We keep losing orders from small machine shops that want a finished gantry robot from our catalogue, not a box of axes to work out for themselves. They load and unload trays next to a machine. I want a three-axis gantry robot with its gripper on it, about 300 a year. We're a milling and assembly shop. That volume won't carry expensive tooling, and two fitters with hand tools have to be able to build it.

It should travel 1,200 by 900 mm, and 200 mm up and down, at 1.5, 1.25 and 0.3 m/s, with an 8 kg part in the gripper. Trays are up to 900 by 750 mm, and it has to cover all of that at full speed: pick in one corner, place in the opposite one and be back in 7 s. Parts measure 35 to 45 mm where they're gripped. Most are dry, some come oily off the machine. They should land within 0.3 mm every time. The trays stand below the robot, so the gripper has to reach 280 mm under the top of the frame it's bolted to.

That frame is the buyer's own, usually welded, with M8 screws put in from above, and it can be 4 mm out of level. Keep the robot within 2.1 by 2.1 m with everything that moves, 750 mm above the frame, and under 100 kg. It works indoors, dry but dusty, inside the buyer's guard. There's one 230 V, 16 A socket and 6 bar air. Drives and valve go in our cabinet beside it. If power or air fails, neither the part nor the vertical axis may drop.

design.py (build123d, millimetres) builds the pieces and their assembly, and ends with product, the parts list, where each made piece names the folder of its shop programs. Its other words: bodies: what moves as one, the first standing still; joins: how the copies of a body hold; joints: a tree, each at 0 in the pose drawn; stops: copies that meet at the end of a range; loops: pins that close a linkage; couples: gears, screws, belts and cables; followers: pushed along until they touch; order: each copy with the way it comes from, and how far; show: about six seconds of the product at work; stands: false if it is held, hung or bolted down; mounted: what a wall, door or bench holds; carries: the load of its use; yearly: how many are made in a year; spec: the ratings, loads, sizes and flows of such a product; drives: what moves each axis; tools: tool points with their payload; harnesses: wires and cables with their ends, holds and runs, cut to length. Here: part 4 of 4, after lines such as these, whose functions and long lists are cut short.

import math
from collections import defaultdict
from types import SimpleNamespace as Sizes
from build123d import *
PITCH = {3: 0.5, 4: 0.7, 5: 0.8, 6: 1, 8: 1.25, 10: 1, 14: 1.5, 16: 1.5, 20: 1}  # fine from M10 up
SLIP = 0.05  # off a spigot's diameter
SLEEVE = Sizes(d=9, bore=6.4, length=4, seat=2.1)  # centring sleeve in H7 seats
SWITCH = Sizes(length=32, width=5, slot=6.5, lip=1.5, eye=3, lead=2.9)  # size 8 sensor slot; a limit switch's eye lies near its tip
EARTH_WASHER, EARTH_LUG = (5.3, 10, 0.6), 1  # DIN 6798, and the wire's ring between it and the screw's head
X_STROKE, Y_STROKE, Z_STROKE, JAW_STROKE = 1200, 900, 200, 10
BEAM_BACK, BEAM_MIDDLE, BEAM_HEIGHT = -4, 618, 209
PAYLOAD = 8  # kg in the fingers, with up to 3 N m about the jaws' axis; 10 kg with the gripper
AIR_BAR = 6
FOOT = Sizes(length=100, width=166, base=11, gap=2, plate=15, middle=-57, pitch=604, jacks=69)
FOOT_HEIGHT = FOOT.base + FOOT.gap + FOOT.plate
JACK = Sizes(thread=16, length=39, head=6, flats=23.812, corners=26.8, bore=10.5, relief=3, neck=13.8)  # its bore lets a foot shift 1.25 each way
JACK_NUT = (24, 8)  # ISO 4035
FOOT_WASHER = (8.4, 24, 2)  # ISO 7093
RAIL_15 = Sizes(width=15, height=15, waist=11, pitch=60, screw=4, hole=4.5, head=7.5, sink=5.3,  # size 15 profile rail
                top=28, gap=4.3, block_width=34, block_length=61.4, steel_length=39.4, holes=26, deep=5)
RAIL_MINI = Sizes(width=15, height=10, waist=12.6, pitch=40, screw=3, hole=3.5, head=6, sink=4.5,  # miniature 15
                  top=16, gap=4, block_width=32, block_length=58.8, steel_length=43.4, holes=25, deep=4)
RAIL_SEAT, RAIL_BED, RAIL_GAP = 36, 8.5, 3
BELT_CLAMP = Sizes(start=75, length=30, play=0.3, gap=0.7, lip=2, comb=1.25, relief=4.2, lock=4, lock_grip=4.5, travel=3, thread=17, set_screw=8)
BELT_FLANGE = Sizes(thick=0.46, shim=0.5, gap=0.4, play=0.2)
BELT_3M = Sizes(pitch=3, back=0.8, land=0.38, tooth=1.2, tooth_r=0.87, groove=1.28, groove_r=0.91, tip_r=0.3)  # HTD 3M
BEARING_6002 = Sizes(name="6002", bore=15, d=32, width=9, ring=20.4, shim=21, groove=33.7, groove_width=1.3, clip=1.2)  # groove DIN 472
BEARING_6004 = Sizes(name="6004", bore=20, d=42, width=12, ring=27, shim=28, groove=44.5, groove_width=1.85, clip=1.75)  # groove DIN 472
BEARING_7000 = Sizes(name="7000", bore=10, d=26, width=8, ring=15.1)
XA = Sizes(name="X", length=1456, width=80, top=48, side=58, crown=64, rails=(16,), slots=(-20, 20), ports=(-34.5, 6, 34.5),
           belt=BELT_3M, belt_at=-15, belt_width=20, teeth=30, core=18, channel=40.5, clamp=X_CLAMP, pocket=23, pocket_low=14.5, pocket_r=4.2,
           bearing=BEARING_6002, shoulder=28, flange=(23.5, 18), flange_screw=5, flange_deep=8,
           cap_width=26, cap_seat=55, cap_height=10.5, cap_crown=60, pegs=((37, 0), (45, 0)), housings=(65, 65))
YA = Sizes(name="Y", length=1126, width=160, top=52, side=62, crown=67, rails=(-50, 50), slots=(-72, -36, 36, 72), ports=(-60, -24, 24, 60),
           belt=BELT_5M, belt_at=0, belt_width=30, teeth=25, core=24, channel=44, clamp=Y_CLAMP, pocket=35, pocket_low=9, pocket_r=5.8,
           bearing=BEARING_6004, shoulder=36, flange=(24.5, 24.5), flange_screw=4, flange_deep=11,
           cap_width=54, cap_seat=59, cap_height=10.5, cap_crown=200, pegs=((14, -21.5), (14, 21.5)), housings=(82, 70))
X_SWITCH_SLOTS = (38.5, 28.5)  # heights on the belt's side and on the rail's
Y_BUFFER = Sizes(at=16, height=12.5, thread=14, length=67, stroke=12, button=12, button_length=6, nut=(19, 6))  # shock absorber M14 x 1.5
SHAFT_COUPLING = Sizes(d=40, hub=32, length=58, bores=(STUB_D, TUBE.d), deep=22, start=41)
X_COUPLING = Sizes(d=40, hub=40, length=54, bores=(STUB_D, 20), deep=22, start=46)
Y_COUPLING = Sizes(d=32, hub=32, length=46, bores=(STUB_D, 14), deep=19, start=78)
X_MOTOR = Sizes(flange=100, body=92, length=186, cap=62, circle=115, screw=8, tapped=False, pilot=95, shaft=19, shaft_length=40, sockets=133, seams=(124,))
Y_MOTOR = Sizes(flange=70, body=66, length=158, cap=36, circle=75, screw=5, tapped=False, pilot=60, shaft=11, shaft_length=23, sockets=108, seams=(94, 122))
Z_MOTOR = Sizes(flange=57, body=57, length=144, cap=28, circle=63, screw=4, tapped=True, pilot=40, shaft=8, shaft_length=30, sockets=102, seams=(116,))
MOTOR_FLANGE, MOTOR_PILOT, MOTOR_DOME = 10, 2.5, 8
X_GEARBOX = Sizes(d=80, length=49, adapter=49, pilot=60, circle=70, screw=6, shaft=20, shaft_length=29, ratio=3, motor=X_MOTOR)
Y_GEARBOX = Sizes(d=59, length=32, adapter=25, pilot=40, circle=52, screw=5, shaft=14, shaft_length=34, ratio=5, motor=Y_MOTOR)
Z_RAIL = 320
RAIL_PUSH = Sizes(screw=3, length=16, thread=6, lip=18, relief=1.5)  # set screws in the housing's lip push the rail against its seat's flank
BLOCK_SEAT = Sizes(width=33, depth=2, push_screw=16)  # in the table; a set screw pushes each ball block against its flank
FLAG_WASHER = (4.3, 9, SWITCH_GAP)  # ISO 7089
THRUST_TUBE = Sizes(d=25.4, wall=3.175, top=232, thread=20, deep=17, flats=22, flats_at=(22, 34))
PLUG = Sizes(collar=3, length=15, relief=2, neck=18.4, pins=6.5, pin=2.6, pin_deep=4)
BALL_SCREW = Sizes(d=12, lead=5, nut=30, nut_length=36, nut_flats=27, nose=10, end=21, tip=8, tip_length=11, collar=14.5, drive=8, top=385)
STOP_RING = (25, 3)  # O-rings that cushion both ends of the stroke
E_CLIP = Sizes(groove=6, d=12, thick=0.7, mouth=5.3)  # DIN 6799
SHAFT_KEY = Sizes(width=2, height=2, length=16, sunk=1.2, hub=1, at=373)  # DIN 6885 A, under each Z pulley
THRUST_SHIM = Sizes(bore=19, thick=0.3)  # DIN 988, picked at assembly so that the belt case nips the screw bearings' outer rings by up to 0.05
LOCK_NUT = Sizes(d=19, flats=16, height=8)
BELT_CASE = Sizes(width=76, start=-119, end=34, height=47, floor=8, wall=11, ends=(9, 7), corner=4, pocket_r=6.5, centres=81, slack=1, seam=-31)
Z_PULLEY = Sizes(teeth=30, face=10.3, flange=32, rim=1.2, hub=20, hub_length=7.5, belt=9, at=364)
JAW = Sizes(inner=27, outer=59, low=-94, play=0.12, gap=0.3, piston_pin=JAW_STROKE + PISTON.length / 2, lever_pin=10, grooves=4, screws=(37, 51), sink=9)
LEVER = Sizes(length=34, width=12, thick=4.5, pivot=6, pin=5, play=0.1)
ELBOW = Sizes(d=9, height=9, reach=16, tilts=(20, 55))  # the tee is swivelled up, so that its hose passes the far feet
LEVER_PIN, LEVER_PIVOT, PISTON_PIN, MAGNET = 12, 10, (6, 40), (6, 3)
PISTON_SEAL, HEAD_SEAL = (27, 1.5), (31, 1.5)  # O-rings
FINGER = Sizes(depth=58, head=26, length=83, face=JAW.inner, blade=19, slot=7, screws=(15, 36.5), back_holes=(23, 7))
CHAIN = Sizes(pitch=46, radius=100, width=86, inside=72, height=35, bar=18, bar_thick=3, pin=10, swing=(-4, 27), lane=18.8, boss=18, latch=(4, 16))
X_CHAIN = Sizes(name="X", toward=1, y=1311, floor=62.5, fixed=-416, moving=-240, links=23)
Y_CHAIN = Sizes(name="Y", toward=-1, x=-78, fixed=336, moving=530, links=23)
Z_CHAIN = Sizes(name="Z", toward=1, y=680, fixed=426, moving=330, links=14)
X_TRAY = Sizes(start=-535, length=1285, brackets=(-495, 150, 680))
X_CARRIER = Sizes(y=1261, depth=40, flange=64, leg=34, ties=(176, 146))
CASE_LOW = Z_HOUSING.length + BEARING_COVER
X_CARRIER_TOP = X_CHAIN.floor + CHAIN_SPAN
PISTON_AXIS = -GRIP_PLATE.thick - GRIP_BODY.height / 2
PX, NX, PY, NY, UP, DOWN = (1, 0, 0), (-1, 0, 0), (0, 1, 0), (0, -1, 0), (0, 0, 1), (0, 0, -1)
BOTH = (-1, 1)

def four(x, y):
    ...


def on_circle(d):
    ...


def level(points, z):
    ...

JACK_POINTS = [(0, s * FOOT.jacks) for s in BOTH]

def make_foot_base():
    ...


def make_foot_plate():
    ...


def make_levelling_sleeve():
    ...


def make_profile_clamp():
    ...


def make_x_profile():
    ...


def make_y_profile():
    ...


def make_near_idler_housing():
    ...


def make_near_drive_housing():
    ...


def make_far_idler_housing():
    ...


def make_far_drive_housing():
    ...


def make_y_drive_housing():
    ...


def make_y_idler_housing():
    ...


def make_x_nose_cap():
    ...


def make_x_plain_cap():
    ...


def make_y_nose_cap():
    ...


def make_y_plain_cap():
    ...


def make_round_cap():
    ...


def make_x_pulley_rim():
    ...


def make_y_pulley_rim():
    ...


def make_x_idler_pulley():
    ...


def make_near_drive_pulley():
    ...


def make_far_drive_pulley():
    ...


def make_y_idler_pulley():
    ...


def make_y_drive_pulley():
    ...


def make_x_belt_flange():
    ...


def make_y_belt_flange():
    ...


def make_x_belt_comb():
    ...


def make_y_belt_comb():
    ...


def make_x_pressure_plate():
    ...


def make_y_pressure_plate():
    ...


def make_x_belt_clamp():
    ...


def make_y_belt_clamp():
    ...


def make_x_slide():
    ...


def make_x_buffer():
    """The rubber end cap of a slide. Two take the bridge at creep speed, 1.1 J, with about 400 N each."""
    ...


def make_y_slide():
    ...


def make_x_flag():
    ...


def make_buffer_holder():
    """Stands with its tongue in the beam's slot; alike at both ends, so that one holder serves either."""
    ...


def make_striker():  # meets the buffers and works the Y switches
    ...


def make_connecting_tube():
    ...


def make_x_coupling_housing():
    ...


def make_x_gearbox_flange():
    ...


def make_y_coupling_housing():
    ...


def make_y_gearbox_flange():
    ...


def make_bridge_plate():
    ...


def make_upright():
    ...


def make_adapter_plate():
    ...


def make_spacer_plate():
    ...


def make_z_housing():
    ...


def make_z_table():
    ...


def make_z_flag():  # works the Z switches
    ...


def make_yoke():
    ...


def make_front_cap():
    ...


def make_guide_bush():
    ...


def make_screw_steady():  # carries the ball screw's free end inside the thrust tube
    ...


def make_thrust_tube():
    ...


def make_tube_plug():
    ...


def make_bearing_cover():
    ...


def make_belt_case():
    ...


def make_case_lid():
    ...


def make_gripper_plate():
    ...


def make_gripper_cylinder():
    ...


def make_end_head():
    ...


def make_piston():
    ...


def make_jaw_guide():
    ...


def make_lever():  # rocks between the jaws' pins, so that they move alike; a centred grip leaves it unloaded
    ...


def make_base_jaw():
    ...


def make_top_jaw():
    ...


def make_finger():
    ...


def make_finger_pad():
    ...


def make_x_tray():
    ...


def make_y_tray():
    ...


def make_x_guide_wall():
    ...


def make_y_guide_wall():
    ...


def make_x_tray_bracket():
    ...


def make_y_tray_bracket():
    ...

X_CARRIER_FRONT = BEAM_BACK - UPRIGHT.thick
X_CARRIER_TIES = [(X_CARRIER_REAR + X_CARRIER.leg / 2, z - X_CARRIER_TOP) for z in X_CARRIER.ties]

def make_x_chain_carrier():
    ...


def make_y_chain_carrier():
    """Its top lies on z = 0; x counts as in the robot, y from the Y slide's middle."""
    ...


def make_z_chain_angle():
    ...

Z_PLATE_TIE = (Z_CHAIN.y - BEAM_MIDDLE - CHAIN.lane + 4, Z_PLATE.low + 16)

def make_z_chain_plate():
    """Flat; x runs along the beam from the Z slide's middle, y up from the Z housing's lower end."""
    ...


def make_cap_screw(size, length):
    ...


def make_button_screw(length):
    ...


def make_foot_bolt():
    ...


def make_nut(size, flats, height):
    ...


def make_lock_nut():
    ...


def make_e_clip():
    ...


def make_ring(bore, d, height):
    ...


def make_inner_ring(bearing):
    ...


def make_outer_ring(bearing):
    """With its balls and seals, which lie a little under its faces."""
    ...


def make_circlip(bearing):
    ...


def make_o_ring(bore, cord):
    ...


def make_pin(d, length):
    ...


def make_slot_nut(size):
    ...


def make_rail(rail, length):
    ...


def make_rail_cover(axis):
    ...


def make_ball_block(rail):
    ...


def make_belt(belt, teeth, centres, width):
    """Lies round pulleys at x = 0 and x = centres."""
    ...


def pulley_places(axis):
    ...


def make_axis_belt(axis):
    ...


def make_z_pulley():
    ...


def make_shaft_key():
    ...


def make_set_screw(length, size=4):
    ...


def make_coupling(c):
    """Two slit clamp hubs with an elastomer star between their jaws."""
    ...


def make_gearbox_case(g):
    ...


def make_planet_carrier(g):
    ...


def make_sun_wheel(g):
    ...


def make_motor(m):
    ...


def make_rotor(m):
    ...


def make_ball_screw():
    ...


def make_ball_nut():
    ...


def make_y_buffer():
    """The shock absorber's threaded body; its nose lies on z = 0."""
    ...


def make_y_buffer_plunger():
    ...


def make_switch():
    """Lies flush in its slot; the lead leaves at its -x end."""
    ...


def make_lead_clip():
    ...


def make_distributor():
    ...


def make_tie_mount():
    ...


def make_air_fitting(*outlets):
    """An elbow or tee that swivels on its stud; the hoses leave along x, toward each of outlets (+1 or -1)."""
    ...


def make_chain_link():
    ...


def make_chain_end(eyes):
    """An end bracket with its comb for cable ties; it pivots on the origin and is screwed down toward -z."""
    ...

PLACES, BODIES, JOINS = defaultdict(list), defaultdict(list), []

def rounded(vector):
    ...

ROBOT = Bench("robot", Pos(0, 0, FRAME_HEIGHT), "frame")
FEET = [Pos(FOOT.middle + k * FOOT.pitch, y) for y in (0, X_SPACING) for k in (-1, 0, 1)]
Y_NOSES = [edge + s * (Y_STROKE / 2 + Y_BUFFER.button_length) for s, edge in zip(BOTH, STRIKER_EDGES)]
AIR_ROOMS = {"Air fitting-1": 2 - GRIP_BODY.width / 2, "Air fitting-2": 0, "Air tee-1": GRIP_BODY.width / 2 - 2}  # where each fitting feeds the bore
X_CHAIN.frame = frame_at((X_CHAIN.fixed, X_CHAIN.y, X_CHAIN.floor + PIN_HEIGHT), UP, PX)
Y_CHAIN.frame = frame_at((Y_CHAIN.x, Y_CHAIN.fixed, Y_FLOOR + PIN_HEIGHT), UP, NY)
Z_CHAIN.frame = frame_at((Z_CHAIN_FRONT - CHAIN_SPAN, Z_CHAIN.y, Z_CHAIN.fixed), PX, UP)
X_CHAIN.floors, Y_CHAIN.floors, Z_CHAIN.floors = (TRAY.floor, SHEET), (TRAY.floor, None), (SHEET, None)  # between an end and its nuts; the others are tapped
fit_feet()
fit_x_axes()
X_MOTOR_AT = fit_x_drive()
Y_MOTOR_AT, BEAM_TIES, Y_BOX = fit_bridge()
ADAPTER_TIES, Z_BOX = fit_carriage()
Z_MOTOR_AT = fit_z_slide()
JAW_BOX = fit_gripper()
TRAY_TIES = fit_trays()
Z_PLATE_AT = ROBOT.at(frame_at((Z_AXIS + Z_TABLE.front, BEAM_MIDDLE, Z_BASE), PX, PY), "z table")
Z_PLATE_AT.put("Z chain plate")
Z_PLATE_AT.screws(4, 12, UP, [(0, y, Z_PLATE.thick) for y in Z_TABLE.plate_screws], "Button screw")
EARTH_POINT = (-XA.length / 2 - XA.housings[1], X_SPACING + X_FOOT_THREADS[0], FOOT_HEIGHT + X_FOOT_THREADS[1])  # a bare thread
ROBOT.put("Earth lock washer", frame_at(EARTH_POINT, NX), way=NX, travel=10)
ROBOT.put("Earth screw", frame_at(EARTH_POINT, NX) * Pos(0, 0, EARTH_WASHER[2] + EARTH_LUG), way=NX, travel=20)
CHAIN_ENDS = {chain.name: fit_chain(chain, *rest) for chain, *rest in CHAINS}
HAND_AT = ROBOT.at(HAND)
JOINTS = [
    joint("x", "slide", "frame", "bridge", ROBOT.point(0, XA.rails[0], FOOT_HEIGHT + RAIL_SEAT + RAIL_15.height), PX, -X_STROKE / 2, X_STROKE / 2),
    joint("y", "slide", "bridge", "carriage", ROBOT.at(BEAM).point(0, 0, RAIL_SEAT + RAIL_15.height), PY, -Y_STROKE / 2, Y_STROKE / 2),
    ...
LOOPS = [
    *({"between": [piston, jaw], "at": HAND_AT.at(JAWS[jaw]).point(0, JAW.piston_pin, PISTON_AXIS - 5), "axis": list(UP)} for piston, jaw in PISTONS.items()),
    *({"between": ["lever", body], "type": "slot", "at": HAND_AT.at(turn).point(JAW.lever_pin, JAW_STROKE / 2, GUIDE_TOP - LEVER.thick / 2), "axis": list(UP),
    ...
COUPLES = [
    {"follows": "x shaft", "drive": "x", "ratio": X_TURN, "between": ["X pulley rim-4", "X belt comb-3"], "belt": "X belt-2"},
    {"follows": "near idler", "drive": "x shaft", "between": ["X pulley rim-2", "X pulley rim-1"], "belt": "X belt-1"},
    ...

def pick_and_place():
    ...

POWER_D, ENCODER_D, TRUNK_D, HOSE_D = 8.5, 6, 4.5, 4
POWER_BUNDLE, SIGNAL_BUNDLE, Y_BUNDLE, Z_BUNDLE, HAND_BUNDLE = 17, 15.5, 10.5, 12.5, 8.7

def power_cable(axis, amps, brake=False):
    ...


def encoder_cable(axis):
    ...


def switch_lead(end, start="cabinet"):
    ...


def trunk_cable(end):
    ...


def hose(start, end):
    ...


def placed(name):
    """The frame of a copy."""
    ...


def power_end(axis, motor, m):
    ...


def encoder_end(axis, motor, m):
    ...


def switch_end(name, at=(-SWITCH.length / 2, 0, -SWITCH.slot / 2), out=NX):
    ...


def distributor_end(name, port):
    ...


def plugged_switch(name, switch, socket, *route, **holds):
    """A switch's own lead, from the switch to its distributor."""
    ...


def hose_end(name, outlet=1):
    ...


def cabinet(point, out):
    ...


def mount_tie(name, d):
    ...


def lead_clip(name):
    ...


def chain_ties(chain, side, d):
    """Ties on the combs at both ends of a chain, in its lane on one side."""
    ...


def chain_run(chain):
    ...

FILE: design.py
def carrier_tie(k, d):
    x, z = X_CARRIER_TIES[k]
    return {"tie": "X chain carrier-1", "at": ROBOT.point(X_CARRIER_FRONT + x, X_CARRIER.y - d / 2 - 0.3, X_CARRIER_TOP + z), "along": list(PX)}


def tied(*route):
    return {"via": list(route), "cover": "ties"}


via = ROBOT.point
JAW_LEAD = (4 - SWITCH.length / 2, 0, 0), UP
Y_LEAD = [(-27, 35, 268), (-25, 55, 292), (-11, 57, 302), (-2, 46, 297), (-1, 35, 291.5), (4, 24, 290.7), (10, 13, 290.5)]  # over an upright, and in under a buffer holder
HARNESSES = [
    {"name": "X motor",
     "ends": {"cabinet": cabinet((-860, 1390, 0), UP), "X power": power_end("X", X_MOTOR_AT, X_MOTOR)},
     "runs": [["X power", 220, via(-800, 1405, 130), via(-852, 1392, 70), "cabinet"]],
     "cables": [power_cable("X", 5.2)]},
    {"name": "X encoder",
     "ends": {"cabinet": cabinet((-860, 1440, 0), UP), "X encoder": encoder_end("X", X_MOTOR_AT, X_MOTOR)},
     "runs": [["X encoder", 260, "cabinet"]],
     "cables": [encoder_cable("X")]},
    {"name": "Frame earth",
     "ends": {"cabinet": cabinet((EARTH_POINT[0] - 3, EARTH_POINT[1], -10), UP),
              "earth": {"on": "Earth screw-1", "by": "ring M5", "at": via(EARTH_POINT[0] - EARTH_WASHER[2], *EARTH_POINT[1:]), "out": list(DOWN), "row": list(NX)}},
     "runs": [["earth", 42, "cabinet"]],
     "wires": [["PE", "cabinet.1", "earth.1", "4 mm2 green-yellow"]]},
    *({"name": f"X switch {k}",  # each lead lies in the slot until it is out of the flag's way, and drops beyond the foot
       "ends": {"cabinet": cabinet((x, XA.width / 2 + 10, 0), UP), f"X switch {k}": switch_end(f"Limit switch-{k}")},
       "holds": {"clip": lead_clip(f"Lead clip-{k}")},
       "runs": [[f"X switch {k}", 71, "clip", 100,
                 *(via(x - math.copysign(back, x), XA.width / 2 + out, FOOT_HEIGHT + X_SWITCH_SLOTS[1]) for back, out in ((30, 0), (14, 6))), "cabinet"]],
       "cables": [switch_lead(f"X switch {k}")]} for k, x in ((1, -732), (2, 674))),
    plugged_switch("Z switch 1", switch_end("Limit switch-5"), distributor_end(Z_BOX, "1"), 135, via(143, 653, 95), via(120, 682, 85), via(99, 695, 105), "tie", 100,
                   tie=mount_tie(ADAPTER_TIES[3], SWITCH.lead)),
    plugged_switch("Z switch 2", switch_end("Limit switch-6"), distributor_end(Z_BOX, "2"), 160, via(143, 653, 400), via(120, 675, 408), via(94, 688, 370)),
    plugged_switch("Jaw switch 1", switch_end("Jaw switch-1", *JAW_LEAD), distributor_end(JAW_BOX, "1"), 102, via(95, 585, 22), via(98, 548, 10)),
    plugged_switch("Jaw switch 2", switch_end("Jaw switch-2", *JAW_LEAD), distributor_end(JAW_BOX, "2"), 88, via(92, 642, 20), via(92, 662, 0)),
    {"name": "Air link",
     "ends": {"tee": hose_end("Air tee-1", -1), "head": hose_end("Air fitting-1")},
     "runs": [["tee", 85, via(100, 640, 7), "head"]],
     "cables": [hose("tee", "head")]},
    {"name": "Motor power",
     "ends": {"cabinet": cabinet((X_TRAY.start - 55, X_CHAIN.y - CHAIN.lane, 0), UP),
              "Y power": power_end("Y", Y_MOTOR_AT, Y_MOTOR), "Z power": power_end("Z", Z_MOTOR_AT, Z_MOTOR)},
     "holds": {**chain_ties(X_CHAIN, -1, POWER_BUNDLE), "carrier": carrier_tie(0, POWER_BUNDLE), **chain_ties(Y_CHAIN, -1, POWER_D),
               "tray 1": mount_tie(TRAY_TIES[3], POWER_D), "tray 2": mount_tie(TRAY_TIES[2], POWER_D), "adapter": mount_tie(ADAPTER_TIES[0], POWER_D),
               **{f"beam {k}": mount_tie(BEAM_TIES[6 - k], POWER_D) for k in (1, 2, 3)}},
     "runs": [["cabinet", 158, "X fixed"], chain_run(X_CHAIN),
              ["X moving", 205, via(-358, 1275, 230), via(-315, 1254, 180), "carrier", 278, via(-200, 1240, 174), "tray 1", 376, "tray 2", 309, "Y fixed"], chain_run(Y_CHAIN),
              ["Y moving", 285, via(-50, 655, 350), via(10, 600, 343), via(48, 558, 350), "adapter", 280, via(120, 548, 520), "Z power"],
              ["carrier", 400, via(-200, 1240, 180), "beam 1", 396, "beam 2", 396, "beam 3", 365, via(-28, 40, 290), "Y power"]],
     "cables": [power_cable("Y", 2.4), power_cable("Z", 1.9, brake=True)]},

    {"name": "Signals and air",
     "ends": {"cabinet": cabinet((X_TRAY.start - 85, X_CHAIN.y + CHAIN.lane, 0), UP),
              "Y encoder": encoder_end("Y", Y_MOTOR_AT, Y_MOTOR), "Z encoder": encoder_end("Z", Z_MOTOR_AT, Z_MOTOR),
              **{f"Y switch {k}": switch_end(f"Limit switch-{k + 2}") for k in (1, 2)}, **{f"Y plug {k}": distributor_end(Y_BOX, k) for k in "12"},
              **{f"{name} switches": distributor_end(box, "trunk") for name, box in (("Y", Y_BOX), ("Z", Z_BOX), ("Jaw", JAW_BOX))},
              "air shut": hose_end("Air tee-1"), "air open": hose_end("Air fitting-2")},
     "holds": {**chain_ties(X_CHAIN, 1, SIGNAL_BUNDLE), "carrier": carrier_tie(1, SIGNAL_BUNDLE), **chain_ties(Y_CHAIN, 1, Z_BUNDLE), **chain_ties(Z_CHAIN, 0, HAND_BUNDLE),
               "tray 1": mount_tie(TRAY_TIES[1], Z_BUNDLE), "tray 2": mount_tie(TRAY_TIES[0], Z_BUNDLE), "adapter": mount_tie(ADAPTER_TIES[1], ENCODER_D),
               **{f"beam {k}": mount_tie(BEAM_TIES[3 - k], Y_BUNDLE) for k in (1, 2, 3)}, "adapter 2": mount_tie(ADAPTER_TIES[2], TRUNK_D),
               "plate": {"tie": "Z chain plate-1", "at": Z_PLATE_AT.point(*Z_PLATE_TIE, -HAND_BUNDLE / 2 - 0.3), "along": list(DOWN)}},
     "runs": [["cabinet", 190, "X fixed"], chain_run(X_CHAIN),
              tied("X moving", 215, via(-350, 1295, 215), via(-305, 1257, 150), "carrier", 305, via(-200, 1245, 147), "tray 1", 376, "tray 2", 309, "Y fixed"), chain_run(Y_CHAIN),
              ["Y moving", 235, via(-25, 630, 350), via(20, 560, 345), "adapter", 385, via(110, 523, 520), via(175, 523, 505), "Z encoder"],
              ["Y moving", 162, via(-45, 652, 342), via(3, 676, 330), "Z fixed"], chain_run(Z_CHAIN), ["Z moving", 97, via(192, 685, 235), via(179, 680, 210), "plate"],
              ["Y moving", 190, via(-40, 632, 350), via(25, 622, 345), "adapter 2", 230, via(66, 640, 440), via(90, 692, 425), "Z switches"],
              ["plate", 165, via(165, 672, 130), via(118, 682, 68), "air shut"],
              ["plate", 195, via(165, 668, 130), via(122, 676, 66), via(105, 660, 36), "air open"],
              ["plate", 211, via(168, 675, 130), via(134, 683, 50), via(112, 677, 12), "Jaw switches"],
              tied("carrier", 402, via(-200, 1242, 152), "beam 1"), ["beam 1", 396, "beam 2"], tied("beam 2", 396, "beam 3"),
              ["beam 3", 515, via(-24, 20, 260), via(-24, -25, 305), "Y encoder"],
              ["beam 1", 180, "Y switches"], ["beam 1", 185, "Y plug 2"], ["beam 2", 180, "Y plug 1"],
              *([tie, length, *(via(x, BEAM_MIDDLE + nose + s * y, z) for x, y, z in Y_LEAD), f"Y switch {k}"]
                for k, s, nose, tie, length in zip((1, 2), BOTH, Y_NOSES, ("beam 3", "beam 1"), (275, 215)))],
     "cables": [encoder_cable("Y"), encoder_cable("Z"), *(trunk_cable(f"{name} switches") for name in ("Y", "Z", "Jaw")),
                *(switch_lead(f"Y switch {k}", f"Y plug {k}") for k in (1, 2)), hose("cabinet", "air shut"), hose("cabinet", "air open")]},
]


# ================================================================ Parts list

def made(material, finish, *names):
    return {name: {"folder": name.lower().replace(" ", "_"), "material": material, "finish": finish} for name in names}


def bought(name, material, finish, grams, **more):
    return {"bought": name, "material": material, "finish": finish, "grams": grams, **more}


def threads(size, way, points, depth, male=False):
    """Threads that start at points and run against way."""
    return [{"male": male, "d": size, "pitch": PITCH[size], "from": rounded(point), "to": rounded(Vector(point) - Vector(way) * depth)} for point in points]


def geared_drive(axis, gearbox, motor, grams):
    g, m, reducer = gearbox, gearbox.motor, f"planetary gearbox, size {round(gearbox.d, -1)}, {gearbox.ratio}:1, with clamp hub"
    taps = threads(g.screw, DOWN, level(on_circle(g.circle), 0), 11) + threads(m.screw, UP, level(on_circle(m.circle), g.length + g.adapter), 12)
    return {f"{axis} gearbox": bought(reducer, "steel", "aluminium", grams[0], threads=taps),
            f"{axis} planet carrier": bought(reducer, "steel", "steel", grams[1]), f"{axis} sun wheel": bought(reducer, "steel", "steel", grams[2]),
            f"{axis} motor": bought(motor, "aluminium", MOTOR_PAINT, grams[3]), f"{axis} rotor": bought(motor, "steel", "steel", grams[4])}


def block_threads(rail):
    return threads(rail.screw, UP, level(four(rail.holes / 2, rail.holes / 2), rail.top), rail.deep)


def belt_length(axis):
    """From clamp to clamp round both pulleys, in whole teeth, before it is stretched by 0.2 %."""
    rear, front = pulley_places(axis)
    return axis.belt.pitch * round((2 * (front - rear - BELT_CLAMP.start) / axis.belt.pitch + axis.teeth) / 1.002)


MOTOR_PAINT = "#c9cbcd paint"
GUIDE_15, GUIDE_MINI = "profile rail guide, size 15, with ball blocks", "miniature profile rail guide, size 15, with ball blocks"
Z_SERVO, SCREW_SET = "AC servo motor 325 V 400 W, 1.0 N m, with keyway, 24 V brake and multi-turn absolute encoder", "ball screw 12 x 5 with nut, ends machined"
ENERGY_CHAIN, PAIRED_BEARING = "energy chain 35 x 86, pitch 46, R100", "angular contact ball bearing 7000, 10 x 26 x 8, universally matched"
SHOCK_ABSORBER = "hydraulic shock absorber M14 x 1.5 with return spring, stroke 12, 30 J"  # the loaded carriage brings 20 J at full speed
PIECES = {
    **made("aluminium 6061-T6", "aluminium", "Foot base", "Foot plate", "Near drive housing", "Near idler housing", "Far drive housing", "Far idler housing",
           "Y drive housing", "Y idler housing", "X slide", "Y slide", "Buffer holder", "Connecting tube", "X coupling housing", "X gearbox flange",
           "Y coupling housing", "Y gearbox flange", "Bridge plate", "Upright", "Adapter plate", "Spacer plate", "Y chain carrier", "Yoke", "Front cap",
           "Thrust tube", "Bearing cover", "Belt case", "Case lid", "Gripper plate", "Gripper cylinder", "End head", "Piston", "Jaw guide", "Finger",
           "Top jaw", "X belt clamp", "Y belt clamp", "X pulley rim", "Y pulley rim"),
    **made("aluminium 6061-T6", "#d2d4d6 paint", "Z chain plate"),
    **made("aluminium 6063-T6", "aluminium", "X profile", "Y profile", "Z housing", "Z table", "X tray", "Y tray", "X belt comb", "Y belt comb"),
    **made("aluminium 6063-T6", "#66686b paint", "Profile clamp"),
    **made("stainless steel 303", "stainless steel", "X idler pulley", "Near drive pulley", "Far drive pulley", "Y idler pulley", "Y drive pulley"),
    **made("alloy steel 42CrMo4", "nickel", "Base jaw"),
    **made("stainless steel 304", "stainless steel", "X belt flange", "Y belt flange"),
    **made("stainless steel 420", "stainless steel", "Lever"),
    **made("rubber NBR", "#9a9c9e rubber", "Finger pad", "X buffer"),
    **made("free-cutting steel 11SMnPb30", "zinc steel", "Levelling sleeve", "Striker", "Tube plug"),
    **made("galvanised steel DX51D", "zinc steel", "X flag", "X tray bracket", "Y tray bracket", "Z chain angle", "Z flag", "X pressure plate", "Y pressure plate"),
    **made("galvanised steel DX51D", "#d2d4d6 paint", "X chain carrier"),
    **made("acetal (POM)", "white plastic", "Guide bush", "Screw steady"),
    **made("TPU", "#0a9be0 plastic", "X plain cap", "X nose cap", "Y plain cap", "Y nose cap"),
    **made("TPE", "#4a4b4d plastic", "Round cap"),
    **made("ABS", "#333436 plastic", "X guide wall", "Y guide wall"),
    "Light round cap": {"folder": "round_cap", "material": "TPE", "finish": "#a9abad plastic"},

    **geared_drive("X", X_GEARBOX, "AC servo motor 325 V 1000 W, 3.2 N m, with multi-turn absolute encoder", (1750, 330, 330, 3700, 1700)),
    **geared_drive("Y", Y_GEARBOX, "AC servo motor 325 V 450 W, 1.4 N m, with multi-turn absolute encoder", (620, 180, 90, 1600, 700)),
    "Z motor": bought(Z_SERVO, "aluminium", MOTOR_PAINT, 1150, threads=threads(Z_MOTOR.screw, DOWN, level(on_circle(Z_MOTOR.circle), 0), MOTOR_FLANGE)),
    "Z rotor": bought(Z_SERVO, "steel", "steel", 450),
    "Shaft coupling": bought("elastomer jaw coupling with clamp hubs, 14 x 19.05", "aluminium", "aluminium", 120),
    "X motor coupling": bought("elastomer jaw coupling with clamp hubs, 14 x 20", "aluminium", "aluminium", 145),
    "Y motor coupling": bought("elastomer jaw coupling with clamp hubs, 14 x 14", "aluminium", "aluminium", 75),
    "X rail": bought(GUIDE_15, "steel", "steel", 2250),
    "Y rail": bought(GUIDE_15, "steel", "steel", 1740),
    **{f"{axis} rail cover": bought("self-adhesive cover strip for size 15 profile rail", "stainless steel 304", "steel", grams) for axis, grams in (("X", 34), ("Y", 26))},
    "Ball block": bought(GUIDE_15, "steel", "steel", 200, threads=block_threads(RAIL_15)),
    "Z rail": bought(GUIDE_MINI, "steel", "steel", 340),
    "Z ball block": bought(GUIDE_MINI, "steel", "steel", 95, threads=block_threads(RAIL_MINI)),
    "Ball screw": bought(SCREW_SET, "steel", "steel", 305, threads=threads(BEARING_7000.bore, UP, [(0, 0, CASE_LOW + LOCK_NUT.height + 1)], LOCK_NUT.height + 2, male=True)),
    "Screw lock nut": bought("bearing lock nut M10 x 1 with locking screw", "steel", "blackened steel", 10,
                             threads=threads(BEARING_7000.bore, UP, [(0, 0, LOCK_NUT.height)], LOCK_NUT.height)),
    "Ball nut": bought(SCREW_SET, "steel", "steel", 175, threads=threads(THRUST_TUBE.thread, UP, [(0, 0, 0)], BALL_SCREW.nose, male=True)),
    "X belt": bought(f"open timing belt HTD 3M, 20 wide, polyurethane with steel cords, 520 N, cut to {belt_length(XA)}", "rubber", "#d4d5d6 rubber", 130, flexible=True),
    "Y belt": bought(f"open timing belt HTD 5M, 30 wide, polyurethane with steel cords, 990 N, cut to {belt_length(YA)}", "rubber", "#8b8d8f rubber", 300, flexible=True),
    "Z belt": bought("timing belt HTD 252-3M-9", "rubber", "black rubber", 5, flexible=True),
    "Z pulley": bought("timing pulley HTD 30-3M-9, bore 8 with keyway", "aluminium", "aluminium", 24, threads=threads(4, PY, [(0, Z_PULLEY.hub / 2, Z_PULLEY.hub_length / 2)], 6)),
    "Shaft key": bought(f"parallel key DIN6885 A {SHAFT_KEY.width} x {SHAFT_KEY.height} x {SHAFT_KEY.length}", "steel C45", "steel", 0.5),
    **{f"Bearing {b.name} {ring} ring": {"bought": f"BEARING {b.name}"} for b in (BEARING_6002, BEARING_6004) for ring in ("outer", "inner")},
    "Bearing 7000 outer ring": bought(PAIRED_BEARING, "steel", "steel", 14),
    "Bearing 7000 inner ring": bought(PAIRED_BEARING, "steel", "steel", 6),
    "Thrust shim": bought(f"shim ring DIN 988, {THRUST_SHIM.bore} x {BEARING_7000.d} x {THRUST_SHIM.thick}", "steel", "steel", 0.6),
    **{f"Shim {b.bore}": bought(f"shim ring DIN 988, {b.bore} x {b.shim} x {BELT_FLANGE.shim}", "steel", "steel", grams)
       for b, grams in ((BEARING_6002, 0.65), (BEARING_6004, 1.15))},
    **{name: bought(f"hardened dowel pin ISO 8734, {d} m6 x {length}", "steel", "steel", round(0.0062 * d * d * length, 1))
       for name, d, length in (("Lever pivot", LEVER.pivot, LEVER_PIVOT), ("Lever pin", LEVER.pin, LEVER_PIN), ("Piston pin", *PISTON_PIN))},
    "Circlip 32": bought("internal circlip DIN 472, 32 x 1.2", "spring steel", "blackened steel", 2.6, flexible=True),
    "Circlip 42": bought("internal circlip DIN 472, 42 x 1.75", "spring steel", "blackened steel", 5.8, flexible=True),
    "Y buffer": bought(SHOCK_ABSORBER, "steel", "blackened steel", 58, threads=threads(Y_BUFFER.thread, UP, [(0, 0, 0)], Y_BUFFER.length, male=True)),
    "Y buffer plunger": bought(SHOCK_ABSORBER, "steel", "steel", 12),
    "Buffer lock nut": bought("thin lock nut M14 x 1.5, 19 across flats", "steel", "zinc steel", 7,
                              threads=threads(Y_BUFFER.thread, DOWN, [(0, 0, 0)], Y_BUFFER.nut[1])),
    "Limit switch": bought("inductive proximity switch 24 V PNP, clips into slot 8 with its clamp screw", "PA6", "black plastic", 2),
    "Jaw switch": bought("magnetic proximity switch 24 V PNP, clips into slot 8 with its clamp screw", "PA6", "black plastic", 2),
    "Lead clip": bought("cable clip for sensor slot 8", "PA6", "black plastic", 0.2),
    "Switch distributor": bought("two-way sensor distributor 24 V, two M8 sockets of 3 pins to one M8 plug of 4", "PA6", "black plastic", 12),
    "Air fitting": bought("push-in elbow fitting M5 for 4 mm hose", "brass", "nickel", 4, threads=threads(5, UP, [(0, 0, 0)], 4, male=True)),
    "Air tee": bought("push-in tee fitting M5 for 4 mm hose", "brass", "nickel", 6, threads=threads(5, UP, [(0, 0, 0)], 4, male=True)),
    "Chain link": bought(ENERGY_CHAIN, "PA6", "#2c2d2f plastic", 42),
    "Chain fixed end": bought(ENERGY_CHAIN, "PA6", "#2c2d2f plastic", 34),
    "Chain moving end": bought(ENERGY_CHAIN, "PA6", "#2c2d2f plastic", 34),
    "Tie mount": bought("screw-on cable tie mount for M5", "PA6", "black plastic", 2),
    "Centring sleeve": bought("centring sleeve 9 x 4", "steel", "steel", 1),
    "Earth lock washer": bought("serrated lock washer DIN 6798, M5", "spring steel", "zinc steel", 0.25),
    "Foot washer": bought("large washer ISO 7093, M8", "steel", "zinc steel", 6),
    **{f"Slot nut M{size}": bought(f"slot nut 6 with spring ball, M{size}", "steel", "zinc steel", 6, threads=threads(size, UP, [(0, 0, 0.9)], 5.9)) for size in (5, 6)},
    **{name: {"bought": size} for name, size in {
        "Foot bolt": "ISO4017 M8x50", "Earth screw": "ISO4762 M5x8", "Sleeve lock nut": "ISO4035 M16x1.5", "Nut M4": "ISO4032 M4", "Nut M5": "ISO4032 M5",
        "Set screw": "ISO4026 M4x5", "Clamp set screw": f"ISO4026 M4x{BELT_CLAMP.set_screw}", "Flag washer": "ISO7089 M4",
        "Block set screw": f"ISO4026 M4x{BLOCK_SEAT.push_screw}", "Rail set screw": f"ISO4026 M{RAIL_PUSH.screw}x{RAIL_PUSH.length}",
        "Steady clip": f"DIN6799 {E_CLIP.groove}", "Piston magnet": "MAGNET 6x3",
        "Stop ring": "ORING %gx%g" % STOP_RING, "Piston seal": "ORING %gx%g" % PISTON_SEAL, "Head seal": "ORING %gx%g" % HEAD_SEAL}.items()},
    **{name: {"bought": name.replace(kind, standard), "finish": "zinc steel"}
       for kind, standard in (("Screw M", "ISO4762 M"), ("Button screw M", "ISO7380 M")) for name in PLACES if name.startswith(kind)},
}
PIECES["Foot plate"]["threads"] = threads(JACK.thread, UP, level(JACK_POINTS, FOOT.plate), FOOT.plate)
PIECES["Levelling sleeve"]["threads"] = threads(JACK.thread, DOWN, [(0, 0, 0)], JACK.length - JACK.head - JACK.relief, male=True)
PIECES["Thrust tube"]["threads"] = threads(THRUST_TUBE.thread, DOWN, [(0, 0, 0)], THRUST_TUBE.deep)
PIECES["Tube plug"]["threads"] = threads(THRUST_TUBE.thread, UP, [(0, 0, PLUG.length)], PLUG.length - PLUG.relief, male=True)


def copies(name, piece):
    return [place * piece for place in PLACES[name]]


if __name__ == "__main__":
    assembly = Compound(children=[
        *copies("Foot base", make_foot_base()),  # Foot base
        *copies("Foot plate", make_foot_plate()),  # Foot plate
        *copies("Levelling sleeve", make_levelling_sleeve()),  # Levelling sleeve
        *copies("Profile clamp", make_profile_clamp()),  # Profile clamp
        *copies("X profile", make_x_profile()),  # X profile
        *copies("Y profile", make_y_profile()),  # Y profile
        *copies("Near drive housing", make_near_drive_housing()),  # Near drive housing
        *copies("Near idler housing", make_near_idler_housing()),  # Near idler housing
        *copies("Far drive housing", make_far_drive_housing()),  # Far drive housing
        *copies("Far idler housing", make_far_idler_housing()),  # Far idler housing
        *copies("Y drive housing", make_y_drive_housing()),  # Y drive housing
        *copies("Y idler housing", make_y_idler_housing()),  # Y idler housing
        *copies("X plain cap", make_x_plain_cap()),  # X plain cap
        *copies("X nose cap", make_x_nose_cap()),  # X nose cap
        *copies("Y plain cap", make_y_plain_cap()),  # Y plain cap
        *copies("Y nose cap", make_y_nose_cap()),  # Y nose cap
        *copies("Round cap", make_round_cap()),  # Round cap
        *copies("X idler pulley", make_x_idler_pulley()),  # X idler pulley
        *copies("Near drive pulley", make_near_drive_pulley()),  # Near drive pulley
        *copies("Far drive pulley", make_far_drive_pulley()),  # Far drive pulley
        *copies("Y idler pulley", make_y_idler_pulley()),  # Y idler pulley
        *copies("Y drive pulley", make_y_drive_pulley()),  # Y drive pulley
        *copies("X pulley rim", make_x_pulley_rim()),  # X pulley rim
        *copies("Y pulley rim", make_y_pulley_rim()),  # Y pulley rim
        *copies("X belt flange", make_x_belt_flange()),  # X belt flange
        *copies("Y belt flange", make_y_belt_flange()),  # Y belt flange
        *copies("X belt clamp", make_x_belt_clamp()),  # X belt clamp
        *copies("Y belt clamp", make_y_belt_clamp()),  # Y belt clamp
        *copies("X belt comb", make_x_belt_comb()),  # X belt comb
        *copies("Y belt comb", make_y_belt_comb()),  # Y belt comb
        *copies("X pressure plate", make_x_pressure_plate()),  # X pressure plate
        *copies("Y pressure plate", make_y_pressure_plate()),  # Y pressure plate
        *copies("X slide", make_x_slide()),  # X slide
        *copies("X buffer", make_x_buffer()),  # X buffer
        *copies("Y slide", make_y_slide()),  # Y slide
        *copies("X flag", make_x_flag()),  # X flag
        *copies("Buffer holder", make_buffer_holder()),  # Buffer holder
        *copies("Striker", make_striker()),  # Striker
        *copies("Connecting tube", make_connecting_tube()),  # Connecting tube
        *copies("X coupling housing", make_x_coupling_housing()),  # X coupling housing
        *copies("X gearbox flange", make_x_gearbox_flange()),  # X gearbox flange
        *copies("Y coupling housing", make_y_coupling_housing()),  # Y coupling housing
        *copies("Y gearbox flange", make_y_gearbox_flange()),  # Y gearbox flange
        *copies("Bridge plate", make_bridge_plate()),  # Bridge plate
        *copies("Upright", make_upright()),  # Upright
        *copies("Adapter plate", make_adapter_plate()),  # Adapter plate
        *copies("Spacer plate", make_spacer_plate()),  # Spacer plate
        *copies("Z housing", make_z_housing()),  # Z housing
        *copies("Z table", make_z_table()),  # Z table
        *copies("Z flag", make_z_flag()),  # Z flag
        *copies("Yoke", make_yoke()),  # Yoke
        *copies("Front cap", make_front_cap()),  # Front cap
        *copies("Guide bush", make_guide_bush()),  # Guide bush
        *copies("Screw steady", make_screw_steady()),  # Screw steady
        *copies("Thrust tube", make_thrust_tube()),  # Thrust tube
        *copies("Tube plug", make_tube_plug()),  # Tube plug
        *copies("Bearing cover", make_bearing_cover()),  # Bearing cover
        *copies("Belt case", make_belt_case()),  # Belt case
        *copies("Case lid", make_case_lid()),  # Case lid
        *copies("Gripper plate", make_gripper_plate()),  # Gripper plate
        *copies("Gripper cylinder", make_gripper_cylinder()),  # Gripper cylinder
        *copies("End head", make_end_head()),  # End head
        *copies("Piston", make_piston()),  # Piston
        *copies("Jaw guide", make_jaw_guide()),  # Jaw guide
        *copies("Lever", make_lever()),  # Lever
        *copies("Base jaw", make_base_jaw()),  # Base jaw
        *copies("Top jaw", make_top_jaw()),  # Top jaw
        *copies("Finger", make_finger()),  # Finger
        *copies("Finger pad", make_finger_pad()),  # Finger pad
        *copies("X tray", make_x_tray()),  # X tray
        *copies("Y tray", make_y_tray()),  # Y tray
        *copies("X guide wall", make_x_guide_wall()),  # X guide wall
        *copies("Y guide wall", make_y_guide_wall()),  # Y guide wall
        *copies("X tray bracket", make_x_tray_bracket()),  # X tray bracket
        *copies("Y tray bracket", make_y_tray_bracket()),  # Y tray bracket
        *copies("X chain carrier", make_x_chain_carrier()),  # X chain carrier
        *copies("Y chain carrier", make_y_chain_carrier()),  # Y chain carrier
        *copies("Z chain angle", make_z_chain_angle()),  # Z chain angle
        *copies("Z chain plate", make_z_chain_plate()),  # Z chain plate
        *copies("Light round cap", make_round_cap()),  # Light round cap
        *copies("Sleeve lock nut", make_nut(JACK.thread, *JACK_NUT)),  # Sleeve lock nut
        *copies("Foot washer", make_ring(*FOOT_WASHER)),  # Foot washer
        *copies("Earth lock washer", make_ring(*EARTH_WASHER)),  # Earth lock washer
        *copies("Earth screw", make_cap_screw(5, 8)),  # Earth screw
        *copies("Foot bolt", make_foot_bolt()),  # Foot bolt
        *copies("X rail", make_rail(RAIL_15, XA.length - 2 * RAIL_GAP)),  # X rail
        *copies("Y rail", make_rail(RAIL_15, YA.length - 2 * RAIL_GAP)),  # Y rail
        *copies("X rail cover", make_rail_cover(XA)),  # X rail cover
        *copies("Y rail cover", make_rail_cover(YA)),  # Y rail cover
        *copies("Ball block", make_ball_block(RAIL_15)),  # Ball block
        *copies("Z rail", make_rail(RAIL_MINI, Z_RAIL)),  # Z rail
        *copies("Z ball block", make_ball_block(RAIL_MINI)),  # Z ball block
        *copies("Bearing 6002 outer ring", make_outer_ring(BEARING_6002)),  # Bearing 6002 outer ring
        *copies("Bearing 6002 inner ring", make_inner_ring(BEARING_6002)),  # Bearing 6002 inner ring
        *copies("Bearing 6004 outer ring", make_outer_ring(BEARING_6004)),  # Bearing 6004 outer ring
        *copies("Bearing 6004 inner ring", make_inner_ring(BEARING_6004)),  # Bearing 6004 inner ring
        *copies("Bearing 7000 outer ring", make_outer_ring(BEARING_7000)),  # Bearing 7000 outer ring
        *copies("Bearing 7000 inner ring", make_inner_ring(BEARING_7000)),  # Bearing 7000 inner ring
        *copies("Shim 15", make_ring(BEARING_6002.bore + SLIP, BEARING_6002.shim, BELT_FLANGE.shim)),  # Shim 15
        *copies("Shim 20", make_ring(BEARING_6004.bore + SLIP, BEARING_6004.shim, BELT_FLANGE.shim)),  # Shim 20
        *copies("Thrust shim", make_ring(THRUST_SHIM.bore, BEARING_7000.d - SLIP, THRUST_SHIM.thick)),  # Thrust shim
        *copies("Circlip 32", make_circlip(BEARING_6002)),  # Circlip 32
        *copies("Circlip 42", make_circlip(BEARING_6004)),  # Circlip 42
        *copies("X belt", make_axis_belt(XA)),  # X belt
        *copies("Y belt", make_axis_belt(YA)),  # Y belt
        *copies("Z belt", make_belt(BELT_3M, Z_PULLEY.teeth, BELT_CASE.centres, Z_PULLEY.belt)),  # Z belt
        *copies("Z pulley", make_z_pulley()),  # Z pulley
        *copies("Set screw", make_set_screw(5)),  # Set screw
        *copies("Clamp set screw", make_set_screw(BELT_CLAMP.set_screw)),  # Clamp set screw
        *copies("Block set screw", make_set_screw(BLOCK_SEAT.push_screw)),  # Block set screw
        *copies("Rail set screw", make_set_screw(RAIL_PUSH.length, RAIL_PUSH.screw)),  # Rail set screw
        *copies("Shaft key", make_shaft_key()),  # Shaft key
        *copies("Y buffer", make_y_buffer()),  # Y buffer
        *copies("Y buffer plunger", make_y_buffer_plunger()),  # Y buffer plunger
        *copies("Buffer lock nut", make_nut(Y_BUFFER.thread, *Y_BUFFER.nut)),  # Buffer lock nut
        *copies("Limit switch", make_switch()),  # Limit switch
        *copies("Jaw switch", make_switch()),  # Jaw switch
        *copies("Lead clip", make_lead_clip()),  # Lead clip
        *copies("Switch distributor", make_distributor()),  # Switch distributor
        *copies("Flag washer", make_ring(*FLAG_WASHER)),  # Flag washer
        *copies("Shaft coupling", make_coupling(SHAFT_COUPLING)),  # Shaft coupling
        *copies("X motor coupling", make_coupling(X_COUPLING)),  # X motor coupling
        *copies("Y motor coupling", make_coupling(Y_COUPLING)),  # Y motor coupling
        *copies("X gearbox", make_gearbox_case(X_GEARBOX)),  # X gearbox
        *copies("X planet carrier", make_planet_carrier(X_GEARBOX)),  # X planet carrier
        *copies("X sun wheel", make_sun_wheel(X_GEARBOX)),  # X sun wheel
        *copies("Y gearbox", make_gearbox_case(Y_GEARBOX)),  # Y gearbox
        *copies("Y planet carrier", make_planet_carrier(Y_GEARBOX)),  # Y planet carrier
        *copies("Y sun wheel", make_sun_wheel(Y_GEARBOX)),  # Y sun wheel
        *copies("X motor", make_motor(X_MOTOR)),  # X motor
        *copies("X rotor", make_rotor(X_MOTOR)),  # X rotor
        *copies("Y motor", make_motor(Y_MOTOR)),  # Y motor
        *copies("Y rotor", make_rotor(Y_MOTOR)),  # Y rotor
        *copies("Z motor", make_motor(Z_MOTOR)),  # Z motor
        *copies("Z rotor", make_rotor(Z_MOTOR)),  # Z rotor
        *copies("Ball screw", make_ball_screw()),  # Ball screw
        *copies("Ball nut", make_ball_nut()),  # Ball nut
        *copies("Screw lock nut", make_lock_nut()),  # Screw lock nut
        *copies("Steady clip", make_e_clip()),  # Steady clip
        *copies("Stop ring", make_o_ring(*STOP_RING)),  # Stop ring
        *copies("Lever pivot", make_pin(LEVER.pivot, LEVER_PIVOT)),  # Lever pivot
        *copies("Lever pin", make_pin(LEVER.pin, LEVER_PIN)),  # Lever pin
        *copies("Piston pin", make_pin(*PISTON_PIN)),  # Piston pin
        *copies("Piston magnet", make_pin(*MAGNET)),  # Piston magnet
        *copies("Piston seal", make_o_ring(*PISTON_SEAL)),  # Piston seal
        *copies("Head seal", make_o_ring(*HEAD_SEAL)),  # Head seal
        *copies("Air fitting", make_air_fitting(1)),  # Air fitting
        *copies("Air tee", make_air_fitting(*BOTH)),  # Air tee
        *copies("Chain link", make_chain_link()),  # Chain link
        *copies("Chain fixed end", make_chain_end(eyes=True)),  # Chain fixed end
        *copies("Chain moving end", make_chain_end(eyes=False)),  # Chain moving end
        *copies("Tie mount", make_tie_mount()),  # Tie mount
        *copies("Centring sleeve", make_ring(SLEEVE.bore, SLEEVE.d, SLEEVE.length)),  # Centring sleeve
        *copies("Slot nut M5", make_slot_nut(5)),  # Slot nut M5
        *copies("Slot nut M6", make_slot_nut(6)),  # Slot nut M6
        *copies("Nut M4", make_nut(4, 7, 3.2)),  # Nut M4
        *copies("Nut M5", make_nut(5, 8, 4.7)),  # Nut M5
        *copies("Button screw M4x8", make_button_screw(8)),  # Button screw M4x8
        *copies("Button screw M4x12", make_button_screw(12)),  # Button screw M4x12
        *copies("Screw M3x10", make_cap_screw(3, 10)),  # Screw M3x10
        *copies("Screw M3x12", make_cap_screw(3, 12)),  # Screw M3x12
        *copies("Screw M3x20", make_cap_screw(3, 20)),  # Screw M3x20
        *copies("Screw M4x10", make_cap_screw(4, 10)),  # Screw M4x10
        *copies("Screw M4x12", make_cap_screw(4, 12)),  # Screw M4x12
        *copies("Screw M4x16", make_cap_screw(4, 16)),  # Screw M4x16
        *copies("Screw M4x20", make_cap_screw(4, 20)),  # Screw M4x20
        *copies("Screw M4x35", make_cap_screw(4, 35)),  # Screw M4x35
        *copies("Screw M4x40", make_cap_screw(4, 40)),  # Screw M4x40
        *copies("Screw M4x45", make_cap_screw(4, 45)),  # Screw M4x45
        *copies("Screw M5x10", make_cap_screw(5, 10)),  # Screw M5x10
        *copies("Screw M5x12", make_cap_screw(5, 12)),  # Screw M5x12
        *copies("Screw M5x16", make_cap_screw(5, 16)),  # Screw M5x16
        *copies("Screw M5x20", make_cap_screw(5, 20)),  # Screw M5x20
        *copies("Screw M5x25", make_cap_screw(5, 25)),  # Screw M5x25
        *copies("Screw M5x40", make_cap_screw(5, 40)),  # Screw M5x40
        *copies("Screw M5x45", make_cap_screw(5, 45)),  # Screw M5x45
        *copies("Screw M5x60", make_cap_screw(5, 60)),  # Screw M5x60
        *copies("Screw M5x70", make_cap_screw(5, 70)),  # Screw M5x70
        *copies("Screw M5x80", make_cap_screw(5, 80)),  # Screw M5x80
        *copies("Screw M6x12", make_cap_screw(6, 12)),  # Screw M6x12
        *copies("Screw M6x16", make_cap_screw(6, 16)),  # Screw M6x16
        *copies("Screw M6x20", make_cap_screw(6, 20)),  # Screw M6x20
        *copies("Screw M6x30", make_cap_screw(6, 30)),  # Screw M6x30
        *copies("Screw M8x20", make_cap_screw(8, 20)),  # Screw M8x20
    ])

product = {
    "name": "Three-axis linear gantry robot",
    "yearly": 300,
    "pieces": PIECES,
    "bodies": dict(BODIES),
    "joins": JOINS,
    "joints": JOINTS,
    "loops": LOOPS,
    "couples": COUPLES,
    "followers": [{"joint": f"y plunger {k}", "between": [f"Y buffer plunger-{k}", "Striker-1"], "toward": -1} for k in (1, 2)],
    "stops": [
        {"joint": "x", "at": -X_STROKE / 2, "between": ["X buffer-1", "Near drive housing-1"]},
        {"joint": "x", "at": X_STROKE / 2, "between": ["X buffer-2", "Near idler housing-1"]},
        {"joint": "y", "at": -Y_STROKE / 2, "between": ["Striker-1", "Y buffer plunger-1"]},
        {"joint": "y", "at": Y_STROKE / 2, "between": ["Striker-1", "Y buffer plunger-2"]},
        {"joint": "z", "at": -Z_STROKE, "between": ["Stop ring-1", "Guide bush-1"]},
        {"joint": "z", "at": 0, "between": ["Stop ring-2", "Front cap-1"]},
        {"joint": "grip", "at": 0, "between": ["Piston-1", "End head-2"]},
        {"joint": "grip", "at": JAW_STROKE, "between": ["Piston-1", "Piston-2"]},
    ],
    # Motors and gearing give 637 N in X, 334 N in Y and 1,070 N in Z continuously; the drives limit the peaks to what belts and screw bear.
    # With the payload, X moves 56 kg at 8 m/s2, Y 25 kg at 9 m/s2, and Z lifts 12 kg at 5 m/s2.
    # With the carriage at one end, the nearer X belt takes two thirds of the peak: 465 N.
    "drives": [
        {"joint": "x", "by": ["X motor-1", "X rotor-1"], "rated": 600, "peak": 700, "speed": 1500},
        {"joint": "y", "by": ["Y motor-1", "Y rotor-1"], "rated": 320, "peak": 900, "speed": 1250},
        {"joint": "z", "by": ["Z motor-1", "Z rotor-1"], "rated": 300, "peak": 450, "speed": 300, "brake": True},
        {"joint": "grip", "by": ["Gripper cylinder-1", "Piston-1"], "rated": 760, "peak": 840, "speed": 100},
    ],
    "tools": [{"on": "Jaw guide-1", "at": HAND_AT.point(0, 0, JAW.low - (FINGER.length + FINGER.head) / 2), "payload_kg": PAYLOAD}],
    "carries": [{"on": ["Finger-1", "Finger-2"], "newtons": round(9.81 * PAYLOAD)}],
    "harnesses": HARNESSES,
    "order": ROBOT.steps,
    "show": list(pick_and_place()),
    "stands": False,
    "mounted": [f"Foot base-{k}" for k in range(1, len(FEET) + 1)],
    "spec": {"grams": 80000,
             "loads": [{"in": "Gripper cylinder-1", "bar": AIR_BAR}],
             "flows": [{"of": "air", "bar": AIR_BAR, "in": placed(name).point(ELBOW.reach - 1, 0, ELBOW.height), "out": HAND_AT.point(0, y, PISTON_AXIS),
                        "open": {"grip": JAW_STROKE / 2}, "bore": 2} for name, y in AIR_ROOMS.items()]},
}
